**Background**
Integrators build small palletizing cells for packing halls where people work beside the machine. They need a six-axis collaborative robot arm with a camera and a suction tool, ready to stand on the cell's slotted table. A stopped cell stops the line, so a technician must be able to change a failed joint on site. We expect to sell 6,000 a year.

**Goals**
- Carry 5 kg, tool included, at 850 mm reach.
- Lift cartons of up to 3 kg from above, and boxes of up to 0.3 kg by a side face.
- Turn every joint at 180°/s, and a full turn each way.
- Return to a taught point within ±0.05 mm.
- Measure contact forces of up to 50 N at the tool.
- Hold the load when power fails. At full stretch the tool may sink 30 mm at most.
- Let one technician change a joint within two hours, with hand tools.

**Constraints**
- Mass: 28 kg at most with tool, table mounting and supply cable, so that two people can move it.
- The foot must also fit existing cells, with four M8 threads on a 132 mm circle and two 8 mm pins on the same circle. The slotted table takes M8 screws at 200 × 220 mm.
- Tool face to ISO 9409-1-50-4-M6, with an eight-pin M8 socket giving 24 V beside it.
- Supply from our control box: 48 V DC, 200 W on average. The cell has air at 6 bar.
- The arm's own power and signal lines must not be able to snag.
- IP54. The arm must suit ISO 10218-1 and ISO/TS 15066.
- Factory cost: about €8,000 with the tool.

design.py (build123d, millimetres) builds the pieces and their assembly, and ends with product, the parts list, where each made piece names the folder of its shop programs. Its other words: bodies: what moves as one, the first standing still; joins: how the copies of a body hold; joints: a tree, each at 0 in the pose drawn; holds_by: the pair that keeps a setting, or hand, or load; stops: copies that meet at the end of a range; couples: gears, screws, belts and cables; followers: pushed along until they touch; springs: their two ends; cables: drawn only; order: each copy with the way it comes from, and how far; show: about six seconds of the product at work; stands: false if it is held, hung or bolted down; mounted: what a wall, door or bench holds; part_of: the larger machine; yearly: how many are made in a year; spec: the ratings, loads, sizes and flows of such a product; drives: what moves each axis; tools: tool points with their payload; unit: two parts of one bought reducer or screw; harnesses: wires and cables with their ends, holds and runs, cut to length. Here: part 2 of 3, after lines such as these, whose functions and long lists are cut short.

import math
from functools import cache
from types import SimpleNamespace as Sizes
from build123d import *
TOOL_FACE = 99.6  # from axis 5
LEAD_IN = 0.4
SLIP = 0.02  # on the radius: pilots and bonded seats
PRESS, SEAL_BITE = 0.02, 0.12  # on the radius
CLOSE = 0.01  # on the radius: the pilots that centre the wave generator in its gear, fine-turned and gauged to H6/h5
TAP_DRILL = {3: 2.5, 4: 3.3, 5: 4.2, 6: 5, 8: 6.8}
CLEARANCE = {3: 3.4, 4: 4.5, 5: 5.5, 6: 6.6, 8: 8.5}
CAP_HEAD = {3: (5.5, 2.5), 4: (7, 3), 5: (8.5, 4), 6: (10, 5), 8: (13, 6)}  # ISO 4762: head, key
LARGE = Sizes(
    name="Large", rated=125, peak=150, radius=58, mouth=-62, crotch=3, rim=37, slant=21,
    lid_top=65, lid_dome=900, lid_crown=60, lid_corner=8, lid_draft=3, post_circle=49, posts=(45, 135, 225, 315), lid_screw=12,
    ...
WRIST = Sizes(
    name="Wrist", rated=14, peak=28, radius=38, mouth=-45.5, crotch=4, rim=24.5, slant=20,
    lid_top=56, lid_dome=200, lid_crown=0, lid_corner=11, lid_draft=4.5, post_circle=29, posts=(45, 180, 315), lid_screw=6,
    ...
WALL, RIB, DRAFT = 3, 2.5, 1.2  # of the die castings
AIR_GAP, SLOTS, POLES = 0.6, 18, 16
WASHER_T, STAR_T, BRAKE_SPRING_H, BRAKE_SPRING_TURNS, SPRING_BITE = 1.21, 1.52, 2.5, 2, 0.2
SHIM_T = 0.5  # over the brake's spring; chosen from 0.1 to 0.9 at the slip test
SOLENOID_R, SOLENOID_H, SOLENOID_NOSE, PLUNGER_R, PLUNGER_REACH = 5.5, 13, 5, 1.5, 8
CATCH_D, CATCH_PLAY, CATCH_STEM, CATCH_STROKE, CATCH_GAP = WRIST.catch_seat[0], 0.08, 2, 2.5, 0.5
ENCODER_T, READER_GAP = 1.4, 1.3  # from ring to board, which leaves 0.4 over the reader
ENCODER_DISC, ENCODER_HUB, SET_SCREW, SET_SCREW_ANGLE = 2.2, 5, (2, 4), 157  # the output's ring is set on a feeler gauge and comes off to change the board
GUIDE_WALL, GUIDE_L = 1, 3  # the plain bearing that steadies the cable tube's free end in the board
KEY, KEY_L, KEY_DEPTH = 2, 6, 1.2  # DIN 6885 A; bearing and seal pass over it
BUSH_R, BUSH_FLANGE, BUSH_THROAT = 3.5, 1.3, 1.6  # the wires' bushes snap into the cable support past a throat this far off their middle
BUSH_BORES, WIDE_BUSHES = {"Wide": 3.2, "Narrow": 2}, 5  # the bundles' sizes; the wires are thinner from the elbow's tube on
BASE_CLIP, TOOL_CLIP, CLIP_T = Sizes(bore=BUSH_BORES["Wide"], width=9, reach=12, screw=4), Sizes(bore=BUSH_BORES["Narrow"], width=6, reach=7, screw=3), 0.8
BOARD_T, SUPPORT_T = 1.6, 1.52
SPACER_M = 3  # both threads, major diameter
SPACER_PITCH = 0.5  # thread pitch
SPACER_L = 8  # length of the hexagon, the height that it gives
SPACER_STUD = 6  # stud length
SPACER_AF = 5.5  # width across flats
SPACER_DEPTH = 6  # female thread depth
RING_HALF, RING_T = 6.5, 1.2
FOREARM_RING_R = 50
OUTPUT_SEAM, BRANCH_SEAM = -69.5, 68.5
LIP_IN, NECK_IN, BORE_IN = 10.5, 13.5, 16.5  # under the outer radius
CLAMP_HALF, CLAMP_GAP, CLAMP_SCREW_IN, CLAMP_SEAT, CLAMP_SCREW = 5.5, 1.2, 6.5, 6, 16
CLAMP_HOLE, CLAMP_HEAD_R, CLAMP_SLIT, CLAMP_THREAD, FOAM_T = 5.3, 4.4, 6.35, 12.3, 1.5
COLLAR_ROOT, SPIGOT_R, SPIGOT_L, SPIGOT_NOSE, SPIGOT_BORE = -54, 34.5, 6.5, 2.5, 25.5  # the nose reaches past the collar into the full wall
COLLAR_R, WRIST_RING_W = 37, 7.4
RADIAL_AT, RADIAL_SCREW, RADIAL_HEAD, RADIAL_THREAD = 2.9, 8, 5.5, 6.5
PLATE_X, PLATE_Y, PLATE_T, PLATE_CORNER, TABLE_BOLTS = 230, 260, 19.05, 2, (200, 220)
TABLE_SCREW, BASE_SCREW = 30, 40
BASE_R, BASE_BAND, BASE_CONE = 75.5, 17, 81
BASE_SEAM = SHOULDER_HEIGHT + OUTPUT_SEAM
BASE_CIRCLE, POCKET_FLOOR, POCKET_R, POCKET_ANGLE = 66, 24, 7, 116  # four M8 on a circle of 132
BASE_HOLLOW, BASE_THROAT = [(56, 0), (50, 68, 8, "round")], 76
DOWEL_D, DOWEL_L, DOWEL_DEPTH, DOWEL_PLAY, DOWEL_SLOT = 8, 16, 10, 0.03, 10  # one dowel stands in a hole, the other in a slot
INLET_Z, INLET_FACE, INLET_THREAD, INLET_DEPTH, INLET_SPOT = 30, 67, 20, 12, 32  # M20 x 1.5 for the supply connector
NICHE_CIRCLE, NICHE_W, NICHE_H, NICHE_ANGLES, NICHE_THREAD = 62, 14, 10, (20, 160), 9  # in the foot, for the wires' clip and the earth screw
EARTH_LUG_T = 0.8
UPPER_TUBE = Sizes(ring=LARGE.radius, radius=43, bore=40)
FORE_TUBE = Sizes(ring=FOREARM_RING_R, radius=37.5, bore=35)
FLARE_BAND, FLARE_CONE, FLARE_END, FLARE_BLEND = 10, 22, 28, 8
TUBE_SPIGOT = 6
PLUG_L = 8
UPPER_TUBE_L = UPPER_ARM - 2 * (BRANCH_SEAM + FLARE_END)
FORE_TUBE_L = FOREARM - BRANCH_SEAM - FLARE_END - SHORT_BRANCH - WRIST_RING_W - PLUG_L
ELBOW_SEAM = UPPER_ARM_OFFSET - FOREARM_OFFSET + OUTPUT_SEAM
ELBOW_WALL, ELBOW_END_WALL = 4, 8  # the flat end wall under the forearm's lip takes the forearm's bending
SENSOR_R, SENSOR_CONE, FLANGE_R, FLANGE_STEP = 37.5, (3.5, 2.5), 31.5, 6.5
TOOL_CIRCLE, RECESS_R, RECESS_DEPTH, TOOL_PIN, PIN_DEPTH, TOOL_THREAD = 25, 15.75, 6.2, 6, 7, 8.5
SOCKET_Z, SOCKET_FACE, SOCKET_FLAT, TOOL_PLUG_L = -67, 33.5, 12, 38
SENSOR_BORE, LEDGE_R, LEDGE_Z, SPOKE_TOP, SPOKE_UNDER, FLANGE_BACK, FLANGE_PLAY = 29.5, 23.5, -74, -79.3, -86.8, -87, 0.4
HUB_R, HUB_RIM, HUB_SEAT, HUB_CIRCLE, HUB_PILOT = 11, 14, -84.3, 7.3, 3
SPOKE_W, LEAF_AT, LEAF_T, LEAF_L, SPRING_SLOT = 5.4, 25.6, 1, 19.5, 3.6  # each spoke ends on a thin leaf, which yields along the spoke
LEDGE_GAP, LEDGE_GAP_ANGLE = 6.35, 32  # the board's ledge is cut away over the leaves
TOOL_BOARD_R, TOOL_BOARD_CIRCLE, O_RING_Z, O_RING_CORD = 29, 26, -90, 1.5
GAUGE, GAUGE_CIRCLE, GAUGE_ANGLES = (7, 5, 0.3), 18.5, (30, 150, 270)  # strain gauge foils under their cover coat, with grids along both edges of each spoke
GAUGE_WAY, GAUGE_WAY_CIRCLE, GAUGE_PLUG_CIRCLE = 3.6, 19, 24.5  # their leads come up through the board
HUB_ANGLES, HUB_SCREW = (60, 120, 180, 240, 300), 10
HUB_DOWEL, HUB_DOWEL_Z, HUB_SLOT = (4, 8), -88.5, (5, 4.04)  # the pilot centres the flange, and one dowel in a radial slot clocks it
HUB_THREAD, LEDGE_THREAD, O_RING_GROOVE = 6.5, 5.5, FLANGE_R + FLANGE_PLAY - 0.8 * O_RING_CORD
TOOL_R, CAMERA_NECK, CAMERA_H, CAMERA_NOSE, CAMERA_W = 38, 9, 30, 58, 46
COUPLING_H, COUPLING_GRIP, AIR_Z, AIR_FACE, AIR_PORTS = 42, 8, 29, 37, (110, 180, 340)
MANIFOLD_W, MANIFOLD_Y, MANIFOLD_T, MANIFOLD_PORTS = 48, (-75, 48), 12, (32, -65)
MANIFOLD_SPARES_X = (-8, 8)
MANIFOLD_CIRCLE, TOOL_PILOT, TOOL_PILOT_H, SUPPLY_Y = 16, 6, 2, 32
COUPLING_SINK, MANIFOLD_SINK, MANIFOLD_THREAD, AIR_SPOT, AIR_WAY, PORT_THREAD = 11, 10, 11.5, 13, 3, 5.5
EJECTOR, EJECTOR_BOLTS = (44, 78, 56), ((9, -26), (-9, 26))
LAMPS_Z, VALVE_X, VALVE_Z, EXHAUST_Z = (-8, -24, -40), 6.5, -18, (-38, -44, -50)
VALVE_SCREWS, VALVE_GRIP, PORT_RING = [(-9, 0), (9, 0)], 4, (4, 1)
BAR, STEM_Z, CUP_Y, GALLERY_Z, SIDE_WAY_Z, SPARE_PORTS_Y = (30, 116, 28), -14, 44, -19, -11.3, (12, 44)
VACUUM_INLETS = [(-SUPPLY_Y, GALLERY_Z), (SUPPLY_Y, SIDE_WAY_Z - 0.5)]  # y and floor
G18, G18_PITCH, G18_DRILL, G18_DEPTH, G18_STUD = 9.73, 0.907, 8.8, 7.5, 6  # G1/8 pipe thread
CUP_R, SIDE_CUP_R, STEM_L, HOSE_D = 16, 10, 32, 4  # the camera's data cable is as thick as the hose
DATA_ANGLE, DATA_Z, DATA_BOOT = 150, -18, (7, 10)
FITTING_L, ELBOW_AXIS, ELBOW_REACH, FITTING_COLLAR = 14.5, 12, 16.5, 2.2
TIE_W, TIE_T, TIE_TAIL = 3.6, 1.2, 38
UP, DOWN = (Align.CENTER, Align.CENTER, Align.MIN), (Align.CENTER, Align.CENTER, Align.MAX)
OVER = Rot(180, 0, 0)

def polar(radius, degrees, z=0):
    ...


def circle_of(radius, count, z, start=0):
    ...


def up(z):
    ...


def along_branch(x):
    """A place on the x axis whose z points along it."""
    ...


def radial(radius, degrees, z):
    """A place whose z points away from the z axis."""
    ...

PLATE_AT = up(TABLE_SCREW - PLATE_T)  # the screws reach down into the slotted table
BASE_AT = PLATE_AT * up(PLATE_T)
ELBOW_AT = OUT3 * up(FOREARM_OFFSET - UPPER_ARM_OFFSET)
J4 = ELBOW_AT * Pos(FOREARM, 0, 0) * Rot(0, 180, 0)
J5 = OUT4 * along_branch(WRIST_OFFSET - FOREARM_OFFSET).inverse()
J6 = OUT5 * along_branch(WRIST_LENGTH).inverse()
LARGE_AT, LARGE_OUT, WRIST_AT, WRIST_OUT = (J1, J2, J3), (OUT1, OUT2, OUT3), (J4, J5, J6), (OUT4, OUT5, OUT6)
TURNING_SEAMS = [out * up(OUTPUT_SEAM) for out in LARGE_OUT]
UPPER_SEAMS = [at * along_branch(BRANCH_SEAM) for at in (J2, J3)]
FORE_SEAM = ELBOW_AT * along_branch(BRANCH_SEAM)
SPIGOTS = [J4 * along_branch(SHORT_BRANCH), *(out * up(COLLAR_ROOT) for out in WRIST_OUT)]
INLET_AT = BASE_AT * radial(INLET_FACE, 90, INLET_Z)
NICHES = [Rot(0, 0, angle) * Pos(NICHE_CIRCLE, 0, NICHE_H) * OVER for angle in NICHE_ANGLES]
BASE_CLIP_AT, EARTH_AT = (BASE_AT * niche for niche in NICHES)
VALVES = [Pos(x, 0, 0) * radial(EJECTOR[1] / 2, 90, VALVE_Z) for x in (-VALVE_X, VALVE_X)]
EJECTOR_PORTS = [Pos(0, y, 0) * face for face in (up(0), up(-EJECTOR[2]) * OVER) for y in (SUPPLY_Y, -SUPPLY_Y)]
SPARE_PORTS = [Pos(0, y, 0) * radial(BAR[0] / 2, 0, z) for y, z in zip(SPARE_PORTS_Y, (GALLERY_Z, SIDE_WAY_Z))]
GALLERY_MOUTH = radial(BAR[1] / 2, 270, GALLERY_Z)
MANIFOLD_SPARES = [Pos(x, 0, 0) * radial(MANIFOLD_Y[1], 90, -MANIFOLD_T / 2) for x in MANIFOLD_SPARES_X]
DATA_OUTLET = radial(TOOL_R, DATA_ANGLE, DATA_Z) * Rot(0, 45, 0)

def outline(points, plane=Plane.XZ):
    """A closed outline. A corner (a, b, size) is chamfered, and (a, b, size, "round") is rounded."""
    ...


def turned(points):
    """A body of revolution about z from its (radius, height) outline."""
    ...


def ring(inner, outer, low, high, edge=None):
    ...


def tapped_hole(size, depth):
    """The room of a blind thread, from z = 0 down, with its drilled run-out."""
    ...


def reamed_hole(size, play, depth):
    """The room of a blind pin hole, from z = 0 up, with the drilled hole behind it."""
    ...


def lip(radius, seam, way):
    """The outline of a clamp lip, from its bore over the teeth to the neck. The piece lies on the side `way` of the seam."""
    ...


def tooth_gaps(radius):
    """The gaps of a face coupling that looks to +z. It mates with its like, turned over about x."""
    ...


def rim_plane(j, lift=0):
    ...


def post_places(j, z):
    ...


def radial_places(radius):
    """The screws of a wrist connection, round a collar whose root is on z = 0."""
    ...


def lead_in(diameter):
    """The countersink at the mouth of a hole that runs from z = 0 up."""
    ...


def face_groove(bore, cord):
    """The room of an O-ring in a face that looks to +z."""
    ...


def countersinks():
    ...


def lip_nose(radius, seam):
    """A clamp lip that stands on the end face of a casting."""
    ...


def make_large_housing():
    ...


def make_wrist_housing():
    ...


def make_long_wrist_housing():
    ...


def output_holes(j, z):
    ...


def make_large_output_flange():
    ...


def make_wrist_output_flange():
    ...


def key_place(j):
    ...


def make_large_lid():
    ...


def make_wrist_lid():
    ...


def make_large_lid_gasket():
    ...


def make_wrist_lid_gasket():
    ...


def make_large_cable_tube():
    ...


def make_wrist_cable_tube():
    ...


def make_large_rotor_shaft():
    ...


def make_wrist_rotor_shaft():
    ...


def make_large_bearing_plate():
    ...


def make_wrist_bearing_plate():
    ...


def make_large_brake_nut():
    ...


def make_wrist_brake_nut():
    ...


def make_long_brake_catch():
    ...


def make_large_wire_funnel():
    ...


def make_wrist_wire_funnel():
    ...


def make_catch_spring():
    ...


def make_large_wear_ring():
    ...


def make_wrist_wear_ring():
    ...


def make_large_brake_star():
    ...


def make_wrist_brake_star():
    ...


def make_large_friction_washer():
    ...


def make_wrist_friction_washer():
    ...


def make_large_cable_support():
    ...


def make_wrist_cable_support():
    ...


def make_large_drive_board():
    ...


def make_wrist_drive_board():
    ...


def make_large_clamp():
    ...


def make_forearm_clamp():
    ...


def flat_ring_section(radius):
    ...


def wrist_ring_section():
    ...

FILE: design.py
@cache
def make_large_flat_ring():
    return turned(flat_ring_section(LARGE.radius))


def make_forearm_flat_ring():
    return turned(flat_ring_section(FOREARM_RING_R))


@cache
def make_wrist_flat_ring():
    return turned(wrist_ring_section())


def foam_radii(radius):
    return radius - LIP_IN + 0.5, radius - RING_T - 0.1


@cache
def make_large_clamp_seal():
    return turned(ring(*foam_radii(LARGE.radius), 0, FOAM_T))


@cache
def make_forearm_clamp_seal():
    return turned(ring(*foam_radii(FOREARM_RING_R), 0, FOAM_T))


# ---- Plate, base, tubes and elbow

def table_bolts(z):
    return [(x * TABLE_BOLTS[0] / 2, y * TABLE_BOLTS[1] / 2, z) for x, y in ((1, 1), (-1, 1), (-1, -1), (1, -1))]


def make_adapter_plate():
    with BuildPart() as plate:
        with BuildSketch():
            RectangleRounded(PLATE_X, PLATE_Y, PLATE_CORNER)
        extrude(amount=PLATE_T)
        with Locations(*table_bolts(0)):
            Hole(CLEARANCE[8] / 2)
        with Locations(*circle_of(BASE_CIRCLE, 4, 0, 45)):
            Hole(8 / 2)
        with Locations(*circle_of(BASE_CIRCLE, 2, 0)):
            Hole((DOWEL_D - PRESS) / 2)
    return plate.part


def base_section():
    r, shoulder = LARGE.radius, BASE_SEAM - RING_HALF
    return [*reversed(BASE_HOLLOW), (BASE_R, 0, 0.6), (BASE_R, BASE_BAND), (r, BASE_CONE), (r, shoulder, 0.3), (r - NECK_IN, shoulder),
            *reversed(lip(r, BASE_SEAM, -1)), (r - BORE_IN, BASE_THROAT)]


def bolt_pocket():
    """The V of a bolt's pocket, open to +x."""
    apex = BASE_CIRCLE - POCKET_R / math.sin(math.radians(POCKET_ANGLE / 2))
    x, y, _ = polar(45, POCKET_ANGLE / 2)
    return [(apex + x, y), (apex, 0, POCKET_R, "round"), (apex + x, -y)]


def make_base():
    with BuildPart() as base:
        revolve(outline(base_section()), Axis.Z)
        for k in range(4):
            extrude(outline(bolt_pocket(), Plane(up(POCKET_FLOOR) * Rot(0, 0, 45 + 90 * k))), BASE_CONE, mode=Mode.SUBTRACT)
        with Locations(*circle_of(BASE_CIRCLE, 4, 0, 45)):
            Hole(CLEARANCE[8] / 2)
        with Locations((BASE_CIRCLE, 0)):
            add([reamed_hole(DOWEL_D, DOWEL_PLAY, DOWEL_DEPTH), lead_in(DOWEL_D + DOWEL_PLAY)], mode=Mode.SUBTRACT)
        for wider, depth, taper in ((0, DOWEL_DEPTH, 0), (2 * LEAD_IN, LEAD_IN, 45)):
            with BuildSketch(Plane((-BASE_CIRCLE, 0, 0))):
                SlotOverall(DOWEL_SLOT + wider, DOWEL_D + DOWEL_PLAY + wider)
            extrude(amount=depth, taper=taper, mode=Mode.SUBTRACT)
        with BuildSketch(*map(Plane, NICHES)):
            SlotCenterPoint((-NICHE_W / 2, 0), (0, 0), NICHE_W)
        extrude(amount=NICHE_H, mode=Mode.SUBTRACT)
        with Locations(*NICHES):
            add(tapped_hole(4, NICHE_THREAD), mode=Mode.SUBTRACT)
        with Locations(radial(INLET_FACE, 90, INLET_Z)):
            Cylinder(INLET_SPOT / 2, 20, align=UP, mode=Mode.SUBTRACT)
            Hole(INLET_THREAD / 2, 25)
        with Locations(up(BASE_SEAM)):
            add(tooth_gaps(LARGE.radius), mode=Mode.SUBTRACT)
    return base.part


def flare_section(tube):
    """The flared end of an arm tube: clamp lip, cone, and a spigot that centres the tube for the weld."""
    spigot, bore, end = tube.bore - 0.1, tube.bore - WALL, FLARE_END + TUBE_SPIGOT
    return [*lip(tube.ring, 0, 1), (tube.ring - NECK_IN, RING_HALF), (tube.ring, RING_HALF, 0.3), (tube.ring, FLARE_BAND), (tube.radius, FLARE_CONE, FLARE_BLEND, "round"),
            (tube.radius, FLARE_END), (spigot, FLARE_END), (spigot, end, 0.8), (bore, end, LEAD_IN), (bore, FLARE_CONE), (tube.ring - BORE_IN, FLARE_BAND)]


def flare(tube):
    with BuildPart() as end:
        revolve(outline(flare_section(tube)), Axis.Z)
        with Locations(OVER):
            add(tooth_gaps(tube.ring), mode=Mode.SUBTRACT)
    return end.part


@cache
def make_upper_arm_flare():
    return flare(UPPER_TUBE)


def make_forearm_flare():
    return flare(FORE_TUBE)


def make_upper_arm_tube():
    return turned(ring(UPPER_TUBE.bore, UPPER_TUBE.radius, 0, UPPER_TUBE_L))


def make_forearm_tube():
    return turned(ring(FORE_TUBE.bore, FORE_TUBE.radius, 0, FORE_TUBE_L))


def forearm_end_section():
    spigot, inner, top = SPIGOT_R - SLIP, FORE_TUBE.bore - 0.1, WRIST_RING_W + PLUG_L
    return [(SPIGOT_BORE, -SPIGOT_NOSE, LEAD_IN), (spigot, -SPIGOT_NOSE, LEAD_IN), (spigot, SPIGOT_L + 0.2), (COLLAR_R, SPIGOT_L + 0.2),
            (COLLAR_R, WRIST_RING_W), (FORE_TUBE.radius, WRIST_RING_W),
            (FORE_TUBE.radius, top), (inner, top), (inner, top + TUBE_SPIGOT, 0.8), (inner - WALL, top + TUBE_SPIGOT, LEAD_IN), (inner - WALL, top - 2), (SPIGOT_BORE, WRIST_RING_W)]


def make_forearm_end():
    with BuildPart() as end:
        revolve(outline(forearm_end_section()), Axis.Z)
        with Locations(*radial_places(SPIGOT_R)):
            add(tapped_hole(3, RADIAL_THREAD), mode=Mode.SUBTRACT)
    return end.part


def elbow_bend(wall=0):
    """A quarter bend that narrows from the elbow joint's diameter to the forearm's ring."""
    top, side, sections = ELBOW_SEAM - RING_HALF, BRANCH_SEAM - RING_HALF, []
    for degrees in range(0, 91, 10):
        c, s, _ = polar(1, degrees)
        inside = Vector(side - (side - LARGE.radius) * c, 0, top - (top - FOREARM_RING_R) * s)
        outside = Vector(side - (side + LARGE.radius) * c, 0, top - (top + FOREARM_RING_R) * s)
        across = outside - inside
        sections.append(Face(Wire.make_circle(across.length / 2 - wall, Plane((inside + outside) / 2, -across, across.cross(Vector(0, 1, 0))))))
    with BuildPart() as bend:
        loft(sections)
    return bend.part


def elbow_room():
    with BuildPart() as room:
        add(elbow_bend(ELBOW_WALL))
        split(bisect_by=Plane.XY.offset(ELBOW_SEAM - RING_HALF - ELBOW_WALL), keep=Keep.BOTTOM)
        split(bisect_by=Plane.YZ.offset(BRANCH_SEAM - RING_HALF - ELBOW_END_WALL), keep=Keep.BOTTOM)
    return room.part


def elbow_ends():
    return [(Location(), LARGE.radius, ELBOW_SEAM, ELBOW_WALL), (along_branch(0), FOREARM_RING_R, BRANCH_SEAM, ELBOW_END_WALL)]


def make_elbow_counterpart():
    with BuildPart() as elbow:
        add(elbow_bend())
        add(elbow_room(), mode=Mode.SUBTRACT)
        for way, radius, seam, wall in elbow_ends():
            with Locations(way):
                add(turned(lip_nose(radius, seam)))
            with Locations(way * up(seam)):
                Cylinder(radius - BORE_IN, RING_HALF + wall + 1, align=DOWN, mode=Mode.SUBTRACT)
                add(tooth_gaps(radius), mode=Mode.SUBTRACT)
    return elbow.part


# ---- Force sensor and tool flange

def sensor_section():
    top, land, low, room = COLLAR_ROOT + SPIGOT_L, COLLAR_ROOT - SPIGOT_NOSE, FLANGE_STEP - TOOL_FACE, FLANGE_R + FLANGE_PLAY
    return [(room, low, 0.8), (SENSOR_R - SENSOR_CONE[0], low), (SENSOR_R, low + SENSOR_CONE[1]), (SENSOR_R, COLLAR_ROOT), (COLLAR_R, COLLAR_ROOT), (COLLAR_R, top),
            (SPIGOT_R, top, LEAD_IN), (SPIGOT_R, land), (SENSOR_BORE, land, LEAD_IN), (SENSOR_BORE, LEDGE_Z), (LEDGE_R, LEDGE_Z), (LEDGE_R, SPOKE_TOP),
            (HUB_PILOT, SPOKE_TOP), (HUB_PILOT, HUB_SEAT), (HUB_R + FLANGE_PLAY, HUB_SEAT), (HUB_R + FLANGE_PLAY, SPOKE_UNDER, LEAD_IN), (room, SPOKE_UNDER)]


def hub_screws(z):
    return [polar(HUB_CIRCLE, angle, z) for angle in HUB_ANGLES]


def spring_slots():
    """The ends of the straight slots that free the spoke on +x: behind its leaf and, on each side, along leaf, spoke and hub."""
    r = SPRING_SLOT / 2
    tip, side, inner, outer = LEAF_L / 2 - r, SPOKE_W / 2 + r, LEAF_AT - r, LEAF_AT + LEAF_T + r
    corners = [(inner, tip), (inner, side), (HUB_RIM + r, side), *(polar(HUB_RIM + r, angle)[:2] for angle in (40, 60))]
    return [((outer, -tip), (outer, tip)), *(((xa, way * ya), (xb, way * yb)) for way in (1, -1) for (xa, ya), (xb, yb) in zip(corners, corners[1:]))]


def ledge_gap():
    """Start, middle and end of the cut through the ledge over the leaf on +x."""
    return [polar(SENSOR_BORE - LEDGE_GAP / 2 - 0.1, way * LEDGE_GAP_ANGLE / 2)[:2] for way in (-1, 0, 1)]


def make_sensor_body():
    """50 N bend the spokes under the gauges by 45 millionths along the axis and by 34 across it. The wrist's peak of 28 N m gives 350 MPa at most,
    and from 32 N m on the flange's back lies against the body."""
    depth = SENSOR_R - SOCKET_FACE
    with BuildPart() as body:
        revolve(outline(sensor_section()), Axis.Z)
        with BuildSketch(*[Plane(up(SPOKE_TOP) * Rot(0, 0, angle)) for angle in GAUGE_ANGLES]):
            SlotArc(Edge.make_three_point_arc(*ledge_gap()), LEDGE_GAP)
        extrude(amount=LEDGE_Z - SPOKE_TOP, mode=Mode.SUBTRACT)
        with BuildSketch(Plane.XY.offset(SPOKE_UNDER)):
            for angle in GAUGE_ANGLES:
                for ends in spring_slots():
                    start, end = (Vector(p).rotate(Axis.Z, angle) for p in ends)
                    SlotCenterPoint((start + end) / 2, end, SPRING_SLOT)
            with Locations(*hub_screws(0)):
                Circle(CLEARANCE[4] / 2)
            with Locations((HUB_CIRCLE, 0)):
                SlotOverall(*HUB_SLOT)
        extrude(amount=SPOKE_TOP - SPOKE_UNDER + LEAD_IN, mode=Mode.SUBTRACT)
        with Locations(*circle_of(TOOL_BOARD_CIRCLE, 3, LEDGE_Z, 60)):
            add(tapped_hole(3, LEDGE_THREAD), mode=Mode.SUBTRACT)
        with Locations(up(COLLAR_ROOT)):
            add(countersinks(), mode=Mode.SUBTRACT)
        flat = [(SOCKET_FACE + d, SOCKET_Z + way * (SOCKET_FLAT / 2 + d)) for d, way in ((0, -1), (depth + 1, -1), (depth + 1, 1), (0, 1))]
        extrude(outline(flat), SENSOR_R, both=True, mode=Mode.SUBTRACT)
        with Locations(radial(SOCKET_FACE, 0, SOCKET_Z)):
            Hole(8 / 2, 6)  # M8 x 1 for the tool socket
    return body.part


def tool_flange_section():
    return [(0, RECESS_DEPTH - TOOL_FACE), (RECESS_R, RECESS_DEPTH - TOOL_FACE), (RECESS_R, -TOOL_FACE, 0.5), (FLANGE_R, -TOOL_FACE, 0.5),
            (FLANGE_R, O_RING_Z - 1), (O_RING_GROOVE, O_RING_Z - 1), (O_RING_GROOVE, O_RING_Z + 1), (FLANGE_R, O_RING_Z + 1), (FLANGE_R, FLANGE_BACK, LEAD_IN),
            (HUB_R, FLANGE_BACK), (HUB_R, HUB_SEAT), (HUB_PILOT - SLIP, HUB_SEAT), (HUB_PILOT - SLIP, HUB_SEAT + 2.5, LEAD_IN), (0, HUB_SEAT + 2.5)]


def make_tool_flange():
    with BuildPart() as flange:
        revolve(outline(tool_flange_section()), Axis.Z)
        with Locations(*circle_of(TOOL_CIRCLE, 4, -TOOL_FACE, 45)):
            add(tapped_hole(6, TOOL_THREAD), rotation=(180, 0, 0), mode=Mode.SUBTRACT)
            add(lead_in(6), mode=Mode.SUBTRACT)
        with Locations((TOOL_CIRCLE, 0, -TOOL_FACE)):
            add([reamed_hole(TOOL_PIN, SLIP, PIN_DEPTH), lead_in(TOOL_PIN + SLIP)], mode=Mode.SUBTRACT)
        with Locations(*hub_screws(HUB_SEAT)):
            add(tapped_hole(4, HUB_THREAD), mode=Mode.SUBTRACT)
        with Locations((HUB_CIRCLE, 0, HUB_SEAT)):
            add(reamed_hole(HUB_DOWEL[0], -PRESS, HUB_SEAT - HUB_DOWEL_Z), rotation=(180, 0, 0), mode=Mode.SUBTRACT)
    return flange.part


def make_tool_board():
    with BuildPart() as board:
        Cylinder(TOOL_BOARD_R, BOARD_T, align=UP)
        with Locations(*circle_of(TOOL_BOARD_CIRCLE, 3, 0, 60)):
            Hole(1.6)
        with Locations(*[polar(GAUGE_WAY_CIRCLE, angle) for angle in GAUGE_ANGLES]):
            Hole(GAUGE_WAY / 2)
    return board.part


# ---- Suction tool

def coupling_section():
    pilot = RECESS_R - SLIP
    return [(0, -TOOL_PILOT_H), (TOOL_PILOT - SLIP, -TOOL_PILOT_H, LEAD_IN), (TOOL_PILOT - SLIP, 0), (TOOL_R, 0, 1), (TOOL_R, COUPLING_H, 1),
            (pilot, COUPLING_H), (pilot, COUPLING_H + TOOL_PILOT_H, LEAD_IN), (0, COUPLING_H + TOOL_PILOT_H)]


def air_port(depth):
    """An M5 port and the passage behind it, from z = 0 down."""
    with BuildPart() as port:
        Cylinder(5 / 2, PORT_THREAD, align=DOWN)
        Cylinder(TAP_DRILL[5] / 2, depth, align=DOWN)
    return port.part


def make_air_coupling():
    with BuildPart() as coupling:
        revolve(outline(coupling_section()), Axis.Z)
        with Locations(*circle_of(TOOL_CIRCLE, 4, 0, 45)):
            Hole(CLEARANCE[6] / 2)
            Cylinder(COUPLING_SINK / 2, COUPLING_H - COUPLING_GRIP, align=UP, mode=Mode.SUBTRACT)
        with Locations(*circle_of(MANIFOLD_CIRCLE, 4, 0)):
            add(tapped_hole(5, MANIFOLD_THREAD), rotation=(180, 0, 0), mode=Mode.SUBTRACT)
        with Locations(*[radial(AIR_FACE, a, AIR_Z) for a in AIR_PORTS]):  # one inlet and two outlets meet on the axis
            add(air_port(AIR_FACE + 1), mode=Mode.SUBTRACT)
            Cylinder(AIR_SPOT / 2, 5, align=UP, mode=Mode.SUBTRACT)
    return coupling.part


def make_manifold():
    back, front = MANIFOLD_Y
    middle = -MANIFOLD_T / 2
    with BuildPart() as manifold:
        with Locations((0, (back + front) / 2, 0)):
            Box(MANIFOLD_W, front - back, MANIFOLD_T, align=DOWN)
        Hole(TOOL_PILOT, TOOL_PILOT_H + 0.5)
        with Locations(*[Pos(p) * OVER for p in circle_of(MANIFOLD_CIRCLE, 4, -MANIFOLD_T)]):
            CounterBoreHole(CLEARANCE[5] / 2, MANIFOLD_SINK / 2, MANIFOLD_T / 2)
        with Locations(*EJECTOR_BOLTS):
            Hole(5 / 2)
        with Locations(*[Pos(0, y, 0) * radial(MANIFOLD_W / 2, a, middle) for y, a in zip(MANIFOLD_PORTS, (180, 0))]):
            add(air_port(MANIFOLD_W / 2 + MANIFOLD_SPARES_X[1] + AIR_WAY), mode=Mode.SUBTRACT)
        with Locations(*MANIFOLD_SPARES):
            add(air_port(front - SUPPLY_Y - 1), mode=Mode.SUBTRACT)
        with Locations(radial(-back, 270, middle)):  # passage from the rear port, shut by a screw
            add(air_port(-back - SUPPLY_Y + AIR_WAY), mode=Mode.SUBTRACT)
        with Locations((0, SUPPLY_Y, -MANIFOLD_T), (0, -SUPPLY_Y, -MANIFOLD_T)):
            Hole(AIR_WAY / 2, MANIFOLD_T / 2)
    return manifold.part


def make_pad_bar():
    """One ejector serves the two lower cups and the other the side cup, so that an idle cup spoils no vacuum."""
    with BuildPart() as bar:
        Box(*BAR, align=DOWN)
        with Locations(GALLERY_MOUTH):  # gallery of the lower cups
            Hole(G18_DRILL / 2, BAR[1] / 2 + CUP_Y + 1)
            Hole(G18 / 2, G18_DEPTH)
        with Locations(radial(BAR[1] / 2, 90, STEM_Z)):
            Hole(G18_DRILL / 2, G18_DEPTH + 2)
            Hole(G18 / 2, G18_DEPTH)
        with Locations(radial(BAR[1] / 2, 90, SIDE_WAY_Z)):  # passage of the side cup
            Hole(AIR_WAY / 2, BAR[1] / 2 - SUPPLY_Y + AIR_WAY)
        for y, z in VACUUM_INLETS:
            with Locations((0, y, 0)):
                Hole(AIR_WAY / 2, -z)
        with Locations(*EJECTOR_BOLTS):
            Hole(CLEARANCE[5] / 2)
        with Locations(*[Pos(0, y, -BAR[2]) * OVER for y in (CUP_Y, -CUP_Y)]):
            add(air_port(BAR[2] + GALLERY_Z), mode=Mode.SUBTRACT)
        with Locations(*SPARE_PORTS):
            add(air_port(BAR[0] / 2 - 0.5), mode=Mode.SUBTRACT)
    return bar.part


# ---- Bought units of a joint

def race_middle(j):
    return (j.race_z + j.seat - j.hat) / 2


def gear_outer_ring(j):
    inner, z = j.race_r + 0.05, race_middle(j)
    with BuildPart() as race:
        revolve(outline([(inner, j.race_z), (j.gear_r - CLOSE, j.race_z, 0.3), (j.gear_r - CLOSE, j.seat - j.hat), (inner, j.seat - j.hat),
                         (inner, z + j.roller), (inner + j.roller, z), (inner, z - j.roller)]), Axis.Z)
        with Locations(*circle_of(j.gear_circle, j.screws, j.seat, j.first_screw)):
            Hole(CLEARANCE[j.screw] / 2)
    return race.part


def gear_rollers(j):
    """The crossed rollers in their spacers, as one ring."""
    r, z = j.race_r + 0.05, race_middle(j)
    return turned([(r - j.roller, z), (r, z - j.roller), (r + j.roller, z), (r, z + j.roller)])


def gear_inner_ring(j):
    low, high, z = j.gear_face + j.spline_h, j.seat - j.hat - 0.7, race_middle(j)
    with BuildPart() as race:
        revolve(outline([(j.teeth_r + 0.8, low), (j.race_r, low, 0.3), (j.race_r, z - j.roller), (j.race_r - j.roller, z), (j.race_r, z + j.roller),
                         (j.race_r, high), (j.teeth_r + 0.8, high, 0.8)]), Axis.Z)
        with Locations(*output_holes(j, low)):
            Hole(j.screw / 2, 8)
    return race.part


def circular_spline(j):
    step, top = j.gear_face + j.pilot_h, j.gear_face + j.spline_h
    with BuildPart() as spline:
        revolve(outline([(j.pilot_r, j.gear_face, 0.3), (j.spline_r, j.gear_face, 0.3), (j.spline_r, top), (j.teeth_r + 0.05, top), (j.teeth_r + 0.05, step), (j.pilot_r, step)]), Axis.Z)
        with Locations(*output_holes(j, top)):
            Hole(CLEARANCE[j.screw] / 2)
        with Locations(up(j.gear_face) * OVER):
            add(face_groove(*j.spline_ring), mode=Mode.SUBTRACT)
    return spline.part


def flexspline(j):
    low, brim, inner = j.gear_face + j.pilot_h + 0.5, j.seat - j.hat, j.teeth_r - 0.5
    with BuildPart() as hat:
        revolve(outline([(inner, low), (j.teeth_r, low), (j.teeth_r, brim), (j.gear_r - CLOSE, brim), (j.gear_r - CLOSE, j.seat, LEAD_IN), (j.brim_r, j.seat),
                         (j.brim_r, brim + 0.5), (inner, brim + 0.5)]), Axis.Z)
        with Locations(*circle_of(j.gear_circle, j.screws, j.seat, j.first_screw)):
            Hole(CLEARANCE[j.screw] / 2)
        with Locations(up(j.seat)):
            add(face_groove(*j.brim_ring), mode=Mode.SUBTRACT)
    return hat.part


def wave_generator(j):
    (start, end), cam, dish = j.cam_hub, j.teeth_r - 0.55, j.end_seal[0] + 2.6
    low, high = j.gear_face + j.pilot_h + 0.5, j.gear_face + j.spline_h + 2
    with BuildPart() as wave:
        revolve(outline([(j.shaft_end, start), (dish, start), (dish, low), (cam, low, 0.3), (cam, high, 0.3), (j.shaft_end + 4, high), (j.shaft_end + 4, end),
                         (j.shaft_end, end, 0.3)]), Axis.Z)
        with Locations((j.shaft_end, 0, start)):
            Box(KEY, KEY, end - start, align=UP, mode=Mode.SUBTRACT)
    return wave.part


def stator(j):
    with BuildPart() as stack:
        revolve(outline(ring(j.gap_r, j.stator_r, j.stack_z, j.stack_top, 0.2)), Axis.Z)
        with Locations(up(j.stack_z)), PolarLocations(j.gap_r, SLOTS):
            Box(2.4, 1.2, j.stack, align=UP, mode=Mode.SUBTRACT)  # slot mouths
    return stack.part


def winding_radii(j):
    return j.gap_r + 1.3, j.stator_r - j.stack_rim


def windings(j):
    """The coil ends on one face of the stator."""
    inner, outer = winding_radii(j)
    with BuildPart() as coils:
        revolve(outline([(inner, 0), (outer, 0), (outer, j.winding, 1), (inner, j.winding, 1)]), Axis.Z)
        with Locations(up(j.winding)), PolarLocations((inner + outer) / 2, SLOTS, 180 / SLOTS):
            Box(outer - inner + 2, 1, 1.5 * j.winding, mode=Mode.SUBTRACT)
    return coils.part


def magnet_rotor(j):
    outer, low = j.gap_r - AIR_GAP, j.stack_z - j.overhang
    with BuildPart() as rotor:
        revolve(outline(ring(j.rotor_seat, outer, low, j.stack_top + j.overhang, 0.3)), Axis.Z)
        with Locations(up(low)), PolarLocations(outer, POLES):
            Box(5, 0.6, j.stack + 2 * j.overhang, align=UP, mode=Mode.SUBTRACT)  # between the magnets
    return rotor.part


def bearing_ring(j, outer):
    """One ring of a sealed ball bearing; the balls' track is a rib on the inner ring."""
    middle, w, rib = (j.journal + j.bearing_r) / 2 + (0.05 if outer else 0), j.bearing_w, j.bearing_w / 5
    seat = j.bearing_r if outer else j.journal
    return turned([(seat, 0, 0.3), (seat, w, 0.3), (middle, w), (middle, w / 2 + rib), (middle + rib, w / 2), (middle, w / 2 - rib), (middle, 0)])


def lip_seal(shaft, bore, width):
    shape = [(0.9, 0), (1, 0.1), (1, 0.9), (0.9, 1), (0.25, 1), (0.2, 0.7), (0, 0.4), (0.2, 0.15), (0.4, 0.2), (0.42, 0.7), (0.72, 0.7), (0.72, 0)]
    return turned([(shaft - SEAL_BITE + a * (bore - shaft + 2 * SEAL_BITE), b * width) for a, b in shape])


def wave_spring(inner, outer, sheet, height, turns=1):
    """Its turns lie crest on crest, each as a closed ring, simplified. It is drawn a little higher than the gap that it presses in."""
    rise = (height + 2 * SPRING_BITE - sheet / 2) / turns
    wave = (rise - sheet / 2) / 2
    with BuildPart() as spring:
        for k in range(turns):
            middle, narrower = wave + k * rise - SPRING_BITE, 0.1 * (k % 2)
            edges = [Edge.make_spline([polar(r, a, middle + polar(wave, 3 * a + 180 * k)[0]) for a in range(30, 390, 10)], periodic=True) for r in (inner + narrower, outer - narrower)]
            extrude(Face.make_surface_from_curves(*edges), amount=sheet, dir=(0, 0, 1))
    return spring.part


def circlip(groove, thickness, back, lug):
    """DIN 471."""
    with BuildPart() as clip:
        with BuildSketch():
            with Locations((-0.2 * back, 0)):
                Circle(groove + 0.8 * back)
            Rectangle(groove + lug, 12, align=(Align.MIN, Align.CENTER))
            Circle(groove + lug, mode=Mode.INTERSECT)
            Circle(groove, mode=Mode.SUBTRACT)
            Rectangle(2 * groove, 4, align=(Align.MIN, Align.CENTER), mode=Mode.SUBTRACT)
            with Locations(*[(math.sqrt((groove + lug - 2) ** 2 - 16), y) for y in (4, -4)]):
                Circle(1, mode=Mode.SUBTRACT)
        extrude(amount=thickness)
    return clip.part


def motor_encoder_ring(j):
    return turned(ring(j.encoder_bore, j.encoder_r, 0, ENCODER_T, 0.2))


def output_encoder_ring(j):
    """The coded face looks down at the board."""
    boss = j.tube_seat + SET_SCREW[1]
    with BuildPart() as hub:
        revolve(outline([(j.tube_seat, 0, 0.2), (j.encoder_r, 0, 0.2), (j.encoder_r, ENCODER_DISC, 0.2), (boss, ENCODER_DISC), (boss, ENCODER_HUB, 0.2),
                         (j.tube_seat, ENCODER_HUB, 0.2)]), Axis.Z)
        with Locations(j.set_screw_at * up(1)):
            Hole(SET_SCREW[0] / 2, SET_SCREW[1] + 2)
    return hub.part


def tube_guide(j):
    return turned(ring(j.tube_seat + SLIP, j.tube_seat + GUIDE_WALL, 0, GUIDE_L, 0.2))


def brake_shim(j):
    """DIN 988."""
    return turned(ring(j.brake_spring[0], j.shim_r, 0, SHIM_T))


def make_catch_bush():
    """DIN 179 A: it guides the catch of a large joint and spreads the star's blow in the casting."""
    outer, low = LARGE.catch_seat[0] / 2, -LARGE.catch_depth
    return turned([(CATCH_D / 2, low), (outer, low, LEAD_IN), (outer, 0, 0.2), (CATCH_D / 2, 0, LEAD_IN, "round")])


def make_key():
    with BuildPart() as key:
        with BuildSketch():
            SlotOverall(KEY_L, KEY)
        extrude(amount=KEY)
    return key.part


def make_solenoid():
    """It stands on the board with its threaded nose through it, and holds the catch down while current flows. It takes no side load."""
    guide, bore = PLUNGER_R + 0.04, 2.54
    with BuildPart() as body:
        revolve(outline([(guide, -SOLENOID_NOSE), (3, -SOLENOID_NOSE, 0.3), (3, 0), (SOLENOID_R, 0), (SOLENOID_R, SOLENOID_H, 0.5), (guide, SOLENOID_H),
                         (guide, 8 + CATCH_STROKE), (bore, 8 + CATCH_STROKE), (bore, 2), (guide, 2)]), Axis.Z)
        with Locations((0, SOLENOID_R, 0), (0, -SOLENOID_R, 0)):
            Box(1.5, 3.6, 0.4, align=UP)  # solder tabs
    return body.part


def make_plunger():
    """Its tail stands out of the solenoid: with the lid off, a finger on it releases the brake."""
    tail = SOLENOID_H + 0.5
    return turned([(0, -PLUNGER_REACH), (PLUNGER_R, -PLUNGER_REACH, 0.2), (PLUNGER_R, 2), (2.5, 2), (2.5, 8), (PLUNGER_R, 8), (PLUNGER_R, tail, 0.3), (0, tail)])


# ---- Standard parts

def hexagon(across, z):
    with BuildSketch(Plane.XY.offset(z)) as shape:
        RegularPolygon(across / 2, 6, major_radius=False)
    return shape.sketch


@cache
def cap_screw(size, length):
    head, key = CAP_HEAD[size]
    with BuildPart() as screw:
        revolve(outline([(0, -length), (size / 2, -length, 0.12 * min(size, 5)), (size / 2, 0), (head / 2, 0), (head / 2, size, 0.1 * size), (0, size)]), Axis.Z)
        extrude(hexagon(key, size), -0.55 * size, mode=Mode.SUBTRACT)
    return screw.part


@cache
def button_screw(size, length):
    """ISO 7380."""
    head, high, key = 0.95 * size, 0.55 * size, {3: 2, 5: 3}[size]
    with BuildPart() as screw:
        revolve(outline([(0, -length), (size / 2, -length, 0.12 * size), (size / 2, 0), (head, 0), (head, 0.2 * high), (0.75 * head, 0.7 * high), (0.45 * head, high), (0, high)]), Axis.Z)
        extrude(hexagon(key, high), -0.6 * high, mode=Mode.SUBTRACT)
    return screw.part


def headless_screw(size, length, key):
    with BuildPart() as screw:
        revolve(outline([(0, -length), (size / 2, -length, 0.12 * min(size, 5)), (size / 2, 0), (0, 0)]), Axis.Z)
        extrude(hexagon(key, 0), -0.4 * length, mode=Mode.SUBTRACT)
    return screw.part


def make_radial_screw():
    """ISO 14581, M3."""
    with BuildPart() as screw:
        revolve(outline([(0, -RADIAL_SCREW), (1.5, -RADIAL_SCREW, 0.3), (1.5, -1.25), (2.75, 0), (0, 0)]), Axis.Z)
        extrude(hexagon(2, 0), -1.1, mode=Mode.SUBTRACT)
    return screw.part

def make_spacer_standoff():
    up, down = (Align.CENTER, Align.CENTER, Align.MIN), (Align.CENTER, Align.CENTER, Align.MAX)
    with BuildPart() as standoff:
        Cylinder(0.59 * SPACER_AF, SPACER_L, align=up)
        chamfer(standoff.edges().filter_by(GeomType.CIRCLE), 0.08 * SPACER_AF)  # turned ends, which cut the hexagon's corners
        with BuildSketch():
            RegularPolygon(SPACER_AF / 2, 6, major_radius=False, rotation=30)
        extrude(amount=SPACER_L, mode=Mode.INTERSECT)
        with Locations((0, 0, SPACER_L)):
            Cylinder(SPACER_M / 2, SPACER_DEPTH, align=down, mode=Mode.SUBTRACT)  # female thread, at its major diameter
        Cylinder(SPACER_M / 2 - 0.65 * SPACER_PITCH, 1.5 * SPACER_PITCH, align=down)  # undercut
        with Locations((0, 0, -1.5 * SPACER_PITCH)):
            Cylinder(SPACER_M / 2, SPACER_STUD - 1.5 * SPACER_PITCH, align=down)  # stud
        chamfer(standoff.edges().group_by(Axis.Z)[0], 0.6 * SPACER_PITCH)
    return standoff.part


def cable_bush(size):
    bore, rim, top = BUSH_BORES[size] / 2, BUSH_R + BUSH_FLANGE, SUPPORT_T + BUSH_FLANGE
    return turned([(bore, -BUSH_FLANGE, 0.5), (rim, -BUSH_FLANGE, 0.5), (rim, 0), (BUSH_R, 0), (BUSH_R, SUPPORT_T), (rim, SUPPORT_T), (rim, top, 0.5), (bore, top, 0.5)])


def clip_eye(clip):
    """The middle of a P-clip's loop, from the foot of its screw."""
    return (-clip.reach, 0, clip.bore / 2 + CLIP_T)


def wire_clip(clip):
    x, _, z = clip_eye(clip)
    with BuildPart() as loop:
        with BuildSketch():
            Circle(clip.width / 2)
            Rectangle(clip.reach, clip.width, align=(Align.MAX, Align.CENTER))
            Circle(CLEARANCE[clip.screw] / 2, mode=Mode.SUBTRACT)
        extrude(amount=2 * CLIP_T)
        with Locations(Pos(x, 0, z) * Rot(90, 0, 0)):
            Cylinder(z, clip.width)
            Cylinder(clip.bore / 2, clip.width, mode=Mode.SUBTRACT)
    return loop.part


def make_solenoid_nut():
    with BuildPart() as nut:
        extrude(hexagon(10, 0), 3)
        Hole(3)
    return nut.part


def o_ring(bore, cord):
    return Torus((bore + cord) / 2, cord / 2)


def pin(diameter, length, edge):
    return turned([(0, 0), (diameter / 2, 0, edge), (diameter / 2, length, edge), (0, length)])


def panel_connector(thread, depth, across, barrel, height):
    """Screwed into a wall from outside; its leads leave at the back."""
    with BuildPart() as connector:
        extrude(hexagon(across, 0), 0.3 * height)
        Cylinder(thread / 2, depth, align=DOWN)
        Cylinder(barrel / 2, height, align=UP)
        with Locations(up(height)):
            Hole(barrel / 2 - 1.2, 0.5 * height)
    return connector.part


def make_tool_plug():
    return turned([(0, 8), (4, 8), (4, 3), (5, 3), (5, 13), (4.6, 13), (4.6, 26), (2.8, TOOL_PLUG_L), (0, TOOL_PLUG_L)])


# ---- Bought units of the tool

def make_camera():
    with BuildPart() as camera:
        with BuildSketch(Plane.XY.offset(-CAMERA_H)):
            Circle(TOOL_R)
            RectangleRounded(CAMERA_NOSE, CAMERA_W, 10, align=(Align.MIN, Align.CENTER))
        extrude(amount=CAMERA_H - CAMERA_NECK)
        fillet(camera.faces().sort_by(Axis.Z)[-1].edges(), 3)
        Cylinder(FLANGE_R + 1, CAMERA_NECK, align=DOWN)
        add(pin(2 * (RECESS_R - SLIP), 4, LEAD_IN))
        with Locations((TOOL_CIRCLE, 0, -1)):
            add(pin(TOOL_PIN - SLIP, 6, LEAD_IN))
        with Locations(*circle_of(TOOL_CIRCLE, 4, 0, 45)):
            Hole(CLEARANCE[6] / 2)
        with Locations(up(-CAMERA_H)):
            Hole(RECESS_R, TOOL_PILOT_H + 1)
            Cone(RECESS_R + LEAD_IN, RECESS_R, LEAD_IN, align=UP, mode=Mode.SUBTRACT)
        with Locations((CAMERA_NOSE - 10, 0, -CAMERA_H)):
            Hole(6, 2)  # the lens looks down
        with Locations(DATA_OUTLET):
            Cylinder(DATA_BOOT[0] / 2, 2 * DATA_BOOT[1])  # boot of the data cable
    return camera.part


def make_ejector():
    """Two ejectors with their valves and a vacuum switch: air comes in at the top, vacuum leaves at the bottom."""
    with BuildPart() as case:
        Box(*EJECTOR, align=DOWN)
        fillet(case.edges().filter_by(Axis.Z), 4)
        with Locations(*EJECTOR_BOLTS):
            Hole(CLEARANCE[5] / 2)
        with Locations(*EJECTOR_PORTS):
            CounterBoreHole(AIR_WAY / 2, PORT_RING[0] / 2 + PORT_RING[1], 0.8 * PORT_RING[1], 12)
        with Locations(*VALVES), Locations(*VALVE_SCREWS):
            Hole(3 / 2, 5)
        with Locations(*[(0, EJECTOR[1] / 2, z) for z in EXHAUST_Z]):
            Box(26, 4, 2.5, mode=Mode.SUBTRACT)  # exhaust slots
    return case.part


def block(x, y, z, edge):
    with BuildPart() as body:
        Box(x, y, z, align=UP)
        chamfer(body.faces().sort_by(Axis.Z)[-1].edges(), edge)
    return body.part


def make_valve():
    with BuildPart() as valve:
        add(block(28, 11, 7, 1))
        with Locations(up(7)), Locations(*VALVE_SCREWS):
            CounterBoreHole(CLEARANCE[3] / 2, 3, 7 - VALVE_GRIP)
    return valve.part


def cup_fitting(thread, depth, across, length):
    """A hollow nipple whose barb, `length` from its seat, carries a suction cup."""
    with BuildPart() as nipple:
        revolve(outline([(0, -depth), (thread / 2, -depth, LEAD_IN), (thread / 2, 0), (4, 0), (4, length), (3, length), (3, length + 3), (3.6, length + 3),
                         (3, length + 5), (0, length + 5)]), Axis.Z)
        extrude(hexagon(across, 0), 5)
        Hole(1.25)
    return nipple.part


def suction_cup(radius):
    return turned([(3, 0), (6, 0), (6, 5), (radius, 11.3), (radius, 12), (radius - 1, 12), (4, 7.5), (3, 5), (3.6, 3), (3, 3)])


def collar_room():
    """The mouth of a push-in fitting: the hose's seat, and the groove that the release collar catches in."""
    return turned([(0, 0), (3, 0), (3, -2.5), (3.4, -2.5), (3.4, -5.5), (HOSE_D / 2 + 0.1, -5.5), (HOSE_D / 2 + 0.1, -11), (0, -11)])


def make_release_collar():
    bore = HOSE_D / 2 + 0.1
    return turned([(bore, -4), (2.9, -4), (3.35, -2.5), (2.95, -2.5), (2.95, 0.9), (4.9, 0.9), (4.9, FITTING_COLLAR, 0.3), (bore, FITTING_COLLAR, 0.3)])


def make_straight_fitting():
    with BuildPart() as fitting:
        revolve(outline([(0, -4), (2.5, -4, LEAD_IN), (2.5, 0), (4.9, 0), (4.9, FITTING_L, 0.6), (0, FITTING_L)]), Axis.Z)
        extrude(hexagon(10, 0), 4)
        Hole(1.25)
        with Locations(up(FITTING_L)):
            add(collar_room(), mode=Mode.SUBTRACT)
    return fitting.part


def make_elbow_fitting():
    with BuildPart() as fitting:
        revolve(outline([(0, -4), (2.5, -4, LEAD_IN), (2.5, 4), (5.3, 4), (5.3, ELBOW_AXIS + 6, 2, "round"), (0, ELBOW_AXIS + 6)]), Axis.Z)
        extrude(hexagon(8, 0), 4)
        with Locations(radial(0, 0, ELBOW_AXIS)):
            Cylinder(4.9, ELBOW_REACH, align=UP)
            Cylinder(1.2, ELBOW_REACH, align=UP, mode=Mode.SUBTRACT)
        Hole(1.25, ELBOW_AXIS + 2)
        with Locations(radial(ELBOW_REACH, 0, ELBOW_AXIS)):
            add(collar_room(), mode=Mode.SUBTRACT)
    return fitting.part


def hose_eye(radius, k=0):
    """Where the air hose (0) and the camera's data cable (1) lie in a tie round a limb of that radius."""
    return (radius + HOSE_D / 2 + 0.3, (k - 0.5) * (HOSE_D + 0.2))


def hose_tie(radius, tail):
    with BuildPart() as tie:
        with BuildSketch():
            for grow, mode in ((TIE_T, Mode.ADD), (0, Mode.SUBTRACT)):
                Circle(radius + grow, mode=mode)
                with Locations((radius + 0.2, 0)):
                    RectangleRounded(2 * (HOSE_D + 0.3 + grow), 2 * (HOSE_D + 0.3 + grow), HOSE_D / 2 + grow, mode=mode)
            with Locations(Rot(0, 0, 14) * Pos(radius + 0.2, 0)):
                Rectangle(5, 6, align=(Align.MIN, Align.CENTER))  # ratchet head
                Rectangle(tail, TIE_T, align=(Align.MIN, Align.CENTER))
        extrude(amount=TIE_W / 2, both=True)
    return tie.part


def placed(piece, frames, spots=((0, 0, 0),)):
    """A copy of the piece at each spot in each frame."""
    return [frame * (spot if isinstance(spot, Location) else Pos(spot)) * piece for frame in frames for spot in spots]


def from_below(spots):
    return [Pos(spot) * OVER for spot in spots]


def clamp_screws(radius):
    return [turn * Pos(0, radius - CLAMP_SCREW_IN, 0) * along_branch(CLAMP_SEAT) for turn in HALVES]


HALVES = (Rot(0, 0, 90), Rot(0, 0, 270))
FOAM_SPOTS = [up(side * (CLAMP_HALF + RING_HALF) / 2 - FOAM_T / 2) for side in (-1, 1)]

if __name__ == "__main__":
    assembly = Compound(children=[
        PLATE_AT * make_adapter_plate(),  # Adapter plate-1
        *placed(cap_screw(8, TABLE_SCREW), [PLATE_AT], table_bolts(PLATE_T)),  # Table screw
        *placed(pin(DOWEL_D, DOWEL_L, 0.8), [BASE_AT], circle_of(BASE_CIRCLE, 2, -DOWEL_L / 2)),  # Base dowel
        BASE_AT * make_base(),  # Base-1
        *placed(cap_screw(8, BASE_SCREW), [BASE_AT], circle_of(BASE_CIRCLE, 4, POCKET_FLOOR, 45)),  # Base screw
        INLET_AT * panel_connector(INLET_THREAD, INLET_DEPTH, 22, 17, 20),  # Supply connector-1
        BASE_CLIP_AT * wire_clip(BASE_CLIP),  # Base wire clip-1
        BASE_CLIP_AT * up(2 * CLIP_T) * cap_screw(4, 8),  # Base clip screw-1
        EARTH_AT * up(EARTH_LUG_T) * cap_screw(4, 8),  # Earth screw-1
        *placed(make_large_housing(), LARGE_AT),  # Large housing
        *placed(stator(LARGE), LARGE_AT),  # Large stator
        *placed(windings(LARGE), LARGE_AT, [up(LARGE.stack_top), up(LARGE.stack_z) * OVER]),  # Large windings
        *placed(magnet_rotor(LARGE), LARGE_AT),  # Large rotor
        *placed(make_large_rotor_shaft(), LARGE_AT),  # Large rotor shaft
        *placed(bearing_ring(LARGE, False), LARGE_AT, [up(LARGE.front_bearing), up(LARGE.rear_bearing)]),  # Large bearing inner ring
        *placed(bearing_ring(LARGE, True), LARGE_AT, [up(LARGE.front_bearing), up(LARGE.rear_bearing)]),  # Large bearing outer ring
        *placed(wave_spring(*LARGE.preload_spring, LARGE.preload), LARGE_AT, [up(LARGE.lip_z - LARGE.preload)]),  # Large preload spring
        *placed(make_large_bearing_plate(), LARGE_AT),  # Large bearing plate
        *placed(lip_seal(LARGE.journal, *LARGE.shaft_seal), LARGE_AT, [up(LARGE.hub_end)]),  # Large shaft seal
        *placed(flexspline(LARGE), LARGE_AT),  # Large flexspline
        *placed(gear_outer_ring(LARGE), LARGE_AT),  # Large gear outer ring
        *placed(gear_rollers(LARGE), LARGE_AT),  # Large gear crossed rollers
        *placed(gear_inner_ring(LARGE), LARGE_OUT),  # Large gear inner ring
        *placed(circular_spline(LARGE), LARGE_OUT),  # Large circular spline
        *placed(wave_generator(LARGE), LARGE_AT),  # Large wave generator
        *placed(o_ring(*LARGE.brim_ring), LARGE_AT, [up(LARGE.seat - 0.4 * LARGE.brim_ring[1])]),  # Large brim O-ring
        *placed(o_ring(*LARGE.spline_ring), LARGE_OUT, [up(LARGE.gear_face + 0.4 * LARGE.spline_ring[1])]),  # Large spline O-ring
        *placed(cap_screw(LARGE.screw, LARGE.gear_screw), LARGE_AT, from_below(circle_of(LARGE.gear_circle, LARGE.screws, LARGE.race_z, LARGE.first_screw))),  # Large gear screw
        *placed(make_large_output_flange(), LARGE_OUT),  # Large output flange
        *placed(lip_seal(LARGE.shaft_end - CLOSE, *LARGE.end_seal), LARGE_OUT, [up(LARGE.gear_face + LARGE.end_seal[1]) * OVER]),  # Large output seal
        *placed(make_large_cable_tube(), LARGE_OUT),  # Large cable tube
        *placed(make_large_wire_funnel(), LARGE_OUT),  # Large wire funnel
        *placed(cap_screw(LARGE.screw, LARGE.output_screw), LARGE_OUT, from_below(output_holes(LARGE, LARGE.floor))),  # Large output screw
        *placed(make_large_wear_ring(), LARGE_AT),  # Large wear ring
        *placed(make_large_friction_washer(), LARGE_AT, [up(z) for z in LARGE.washers_z]),  # Large friction washer
        *placed(make_large_brake_star(), LARGE_AT, [up(LARGE.star_z) * Rot(0, 0, LARGE.solenoid[1])]),  # Large brake star
        *placed(wave_spring(*LARGE.brake_spring, BRAKE_SPRING_H, BRAKE_SPRING_TURNS), LARGE_AT, [up(LARGE.spring_z) * Rot(0, 0, 180)]),  # Large brake spring
        *placed(brake_shim(LARGE), LARGE_AT, [up(LARGE.shim_z)]),  # Large brake shim
        *placed(circlip(*LARGE.clip), LARGE_AT, [up(LARGE.clip_z)]),  # Large circlip
        *placed(make_large_brake_nut(), LARGE_AT),  # Large brake nut
        *placed(motor_encoder_ring(LARGE), LARGE_AT, [up(LARGE.encoder_z)]),  # Large motor encoder ring
        *placed(tube_guide(LARGE), LARGE_AT, [up(LARGE.guide_z)]),  # Large tube guide
        *placed(make_large_drive_board(), LARGE_AT, [up(LARGE.board_z)]),  # Large drive board
        *placed(output_encoder_ring(LARGE), LARGE_AT, [LARGE.output_ring_at]),  # Large output encoder ring
        *placed(headless_screw(*SET_SCREW, 0.9), LARGE_AT, [LARGE.output_ring_at * LARGE.set_screw_at]),  # Encoder set screw
        *placed(make_large_cable_support(), LARGE_AT, [up(LARGE.support_z)]),  # Large cable support
        *placed(make_large_lid_gasket(), LARGE_AT, [rim_plane(LARGE).location]),  # Large lid gasket
        *placed(make_large_lid(), LARGE_AT),  # Large lid
        *placed(button_screw(3, LARGE.lid_screw), LARGE_AT, post_places(LARGE, LARGE.lid_seat)),  # Large lid screw
        *placed(make_key(), LARGE_AT, [key_place(LARGE)]),  # Shaft key
        *placed(make_solenoid(), LARGE_AT, [LARGE.solenoid_at]),  # Brake solenoid
        *placed(make_plunger(), LARGE_AT, [LARGE.solenoid_at]),  # Solenoid plunger
        *placed(make_catch_bush(), LARGE_AT, [LARGE.catch_at]),  # Catch bush
        *placed(make_long_brake_catch(), LARGE_AT, [LARGE.catch_at]),  # Long brake catch
        *placed(make_catch_spring(), LARGE_AT, [LARGE.catch_spring_at]),  # Catch spring
        *placed(make_solenoid_nut(), LARGE_AT, [LARGE.solenoid_at * up(-BOARD_T - 3) * Rot(0, 0, 30)]),  # Solenoid nut
        *placed(make_spacer_standoff(), LARGE_AT, post_places(LARGE, LARGE.board_top)),  # Board standoff
        *placed(make_spacer_standoff(), LARGE_AT, post_places(LARGE, LARGE.support_z + SUPPORT_T)),  # Lid standoff
        *placed(make_large_clamp(), TURNING_SEAMS + UPPER_SEAMS, HALVES),  # Large clamp
        *placed(make_forearm_clamp(), [FORE_SEAM], HALVES),  # Forearm clamp
        *placed(cap_screw(5, CLAMP_SCREW), TURNING_SEAMS + UPPER_SEAMS, clamp_screws(LARGE.radius)),  # Clamp screw
        *placed(cap_screw(5, CLAMP_SCREW), [FORE_SEAM], clamp_screws(FOREARM_RING_R)),  # Clamp screw
        *placed(make_large_clamp_seal(), TURNING_SEAMS, FOAM_SPOTS[:1]),  # Large clamp seal
        *placed(make_large_clamp_seal(), UPPER_SEAMS, FOAM_SPOTS),  # Large clamp seal
        *placed(make_forearm_clamp_seal(), [FORE_SEAM], FOAM_SPOTS),  # Forearm clamp seal
        *placed(make_large_flat_ring(), TURNING_SEAMS + UPPER_SEAMS),  # Large flat ring
        FORE_SEAM * make_forearm_flat_ring(),  # Forearm flat ring-1
        *placed(make_upper_arm_flare(), UPPER_SEAMS),  # Upper arm flare
        UPPER_SEAMS[0] * up(FLARE_END) * make_upper_arm_tube(),  # Upper arm tube-1
        ELBOW_AT * make_elbow_counterpart(),  # Elbow counterpart-1
        FORE_SEAM * make_forearm_flare(),  # Forearm flare-1
        FORE_SEAM * up(FLARE_END) * make_forearm_tube(),  # Forearm tube-1
        SPIGOTS[0] * make_forearm_end(),  # Forearm end-1
        *placed(make_wrist_housing(), [J4, J6]),  # Wrist housing
        J5 * make_long_wrist_housing(),  # Long wrist housing-1
        *placed(stator(WRIST), WRIST_AT),  # Wrist stator
        *placed(windings(WRIST), WRIST_AT, [up(WRIST.stack_top), up(WRIST.stack_z) * OVER]),  # Wrist windings
        *placed(magnet_rotor(WRIST), WRIST_AT),  # Wrist rotor
        *placed(make_wrist_rotor_shaft(), WRIST_AT),  # Wrist rotor shaft
        *placed(bearing_ring(WRIST, False), WRIST_AT, [up(WRIST.front_bearing), up(WRIST.rear_bearing)]),  # Wrist bearing inner ring
        *placed(bearing_ring(WRIST, True), WRIST_AT, [up(WRIST.front_bearing), up(WRIST.rear_bearing)]),  # Wrist bearing outer ring
        *placed(wave_spring(*WRIST.preload_spring, WRIST.preload), WRIST_AT, [up(WRIST.lip_z - WRIST.preload)]),  # Wrist preload spring
        *placed(make_wrist_bearing_plate(), WRIST_AT),  # Wrist bearing plate
        *placed(lip_seal(WRIST.journal, *WRIST.shaft_seal), WRIST_AT, [up(WRIST.hub_end)]),  # Wrist shaft seal
        *placed(flexspline(WRIST), WRIST_AT),  # Wrist flexspline
        *placed(gear_outer_ring(WRIST), WRIST_AT),  # Wrist gear outer ring
        *placed(gear_rollers(WRIST), WRIST_AT),  # Wrist gear crossed rollers
        *placed(gear_inner_ring(WRIST), WRIST_OUT),  # Wrist gear inner ring
        *placed(circular_spline(WRIST), WRIST_OUT),  # Wrist circular spline
        *placed(wave_generator(WRIST), WRIST_AT),  # Wrist wave generator
        *placed(o_ring(*WRIST.brim_ring), WRIST_AT, [up(WRIST.seat - 0.4 * WRIST.brim_ring[1])]),  # Wrist brim O-ring
        *placed(o_ring(*WRIST.spline_ring), WRIST_OUT, [up(WRIST.gear_face + 0.4 * WRIST.spline_ring[1])]),  # Wrist spline O-ring
        *placed(cap_screw(WRIST.screw, WRIST.gear_screw), WRIST_AT, from_below(circle_of(WRIST.gear_circle, WRIST.screws, WRIST.race_z, WRIST.first_screw))),  # Wrist gear screw
        *placed(make_wrist_output_flange(), WRIST_OUT),  # Wrist output flange
        *placed(lip_seal(WRIST.shaft_end - CLOSE, *WRIST.end_seal), WRIST_OUT, [up(WRIST.gear_face + WRIST.end_seal[1]) * OVER]),  # Wrist output seal
        *placed(make_wrist_cable_tube(), WRIST_OUT),  # Wrist cable tube
        *placed(make_wrist_wire_funnel(), WRIST_OUT),  # Wrist wire funnel
        *placed(cap_screw(WRIST.screw, WRIST.output_screw), WRIST_OUT, from_below(output_holes(WRIST, WRIST.floor))),  # Wrist output screw
        *placed(make_wrist_wear_ring(), WRIST_AT),  # Wrist wear ring
        *placed(make_wrist_friction_washer(), WRIST_AT, [up(z) for z in WRIST.washers_z]),  # Wrist friction washer
        *placed(make_wrist_brake_star(), WRIST_AT, [up(WRIST.star_z) * Rot(0, 0, WRIST.solenoid[1])]),  # Wrist brake star
        *placed(wave_spring(*WRIST.brake_spring, BRAKE_SPRING_H, BRAKE_SPRING_TURNS), WRIST_AT, [up(WRIST.spring_z) * Rot(0, 0, 180)]),  # Wrist brake spring
        *placed(brake_shim(WRIST), WRIST_AT, [up(WRIST.shim_z)]),  # Wrist brake shim
        *placed(circlip(*WRIST.clip), WRIST_AT, [up(WRIST.clip_z)]),  # Wrist circlip
        *placed(make_wrist_brake_nut(), WRIST_AT),  # Wrist brake nut
        *placed(motor_encoder_ring(WRIST), WRIST_AT, [up(WRIST.encoder_z)]),  # Wrist motor encoder ring
        *placed(tube_guide(WRIST), WRIST_AT, [up(WRIST.guide_z)]),  # Wrist tube guide
        *placed(make_wrist_drive_board(), WRIST_AT, [up(WRIST.board_z)]),  # Wrist drive board
        *placed(output_encoder_ring(WRIST), WRIST_AT, [WRIST.output_ring_at]),  # Wrist output encoder ring
        *placed(headless_screw(*SET_SCREW, 0.9), WRIST_AT, [WRIST.output_ring_at * WRIST.set_screw_at]),  # Encoder set screw
        *placed(make_wrist_cable_support(), WRIST_AT, [up(WRIST.support_z)]),  # Wrist cable support
        *placed(make_wrist_lid_gasket(), WRIST_AT, [rim_plane(WRIST).location]),  # Wrist lid gasket
        *placed(make_wrist_lid(), WRIST_AT),  # Wrist lid
        *placed(button_screw(3, WRIST.lid_screw), WRIST_AT, post_places(WRIST, WRIST.lid_seat)),  # Wrist lid screw
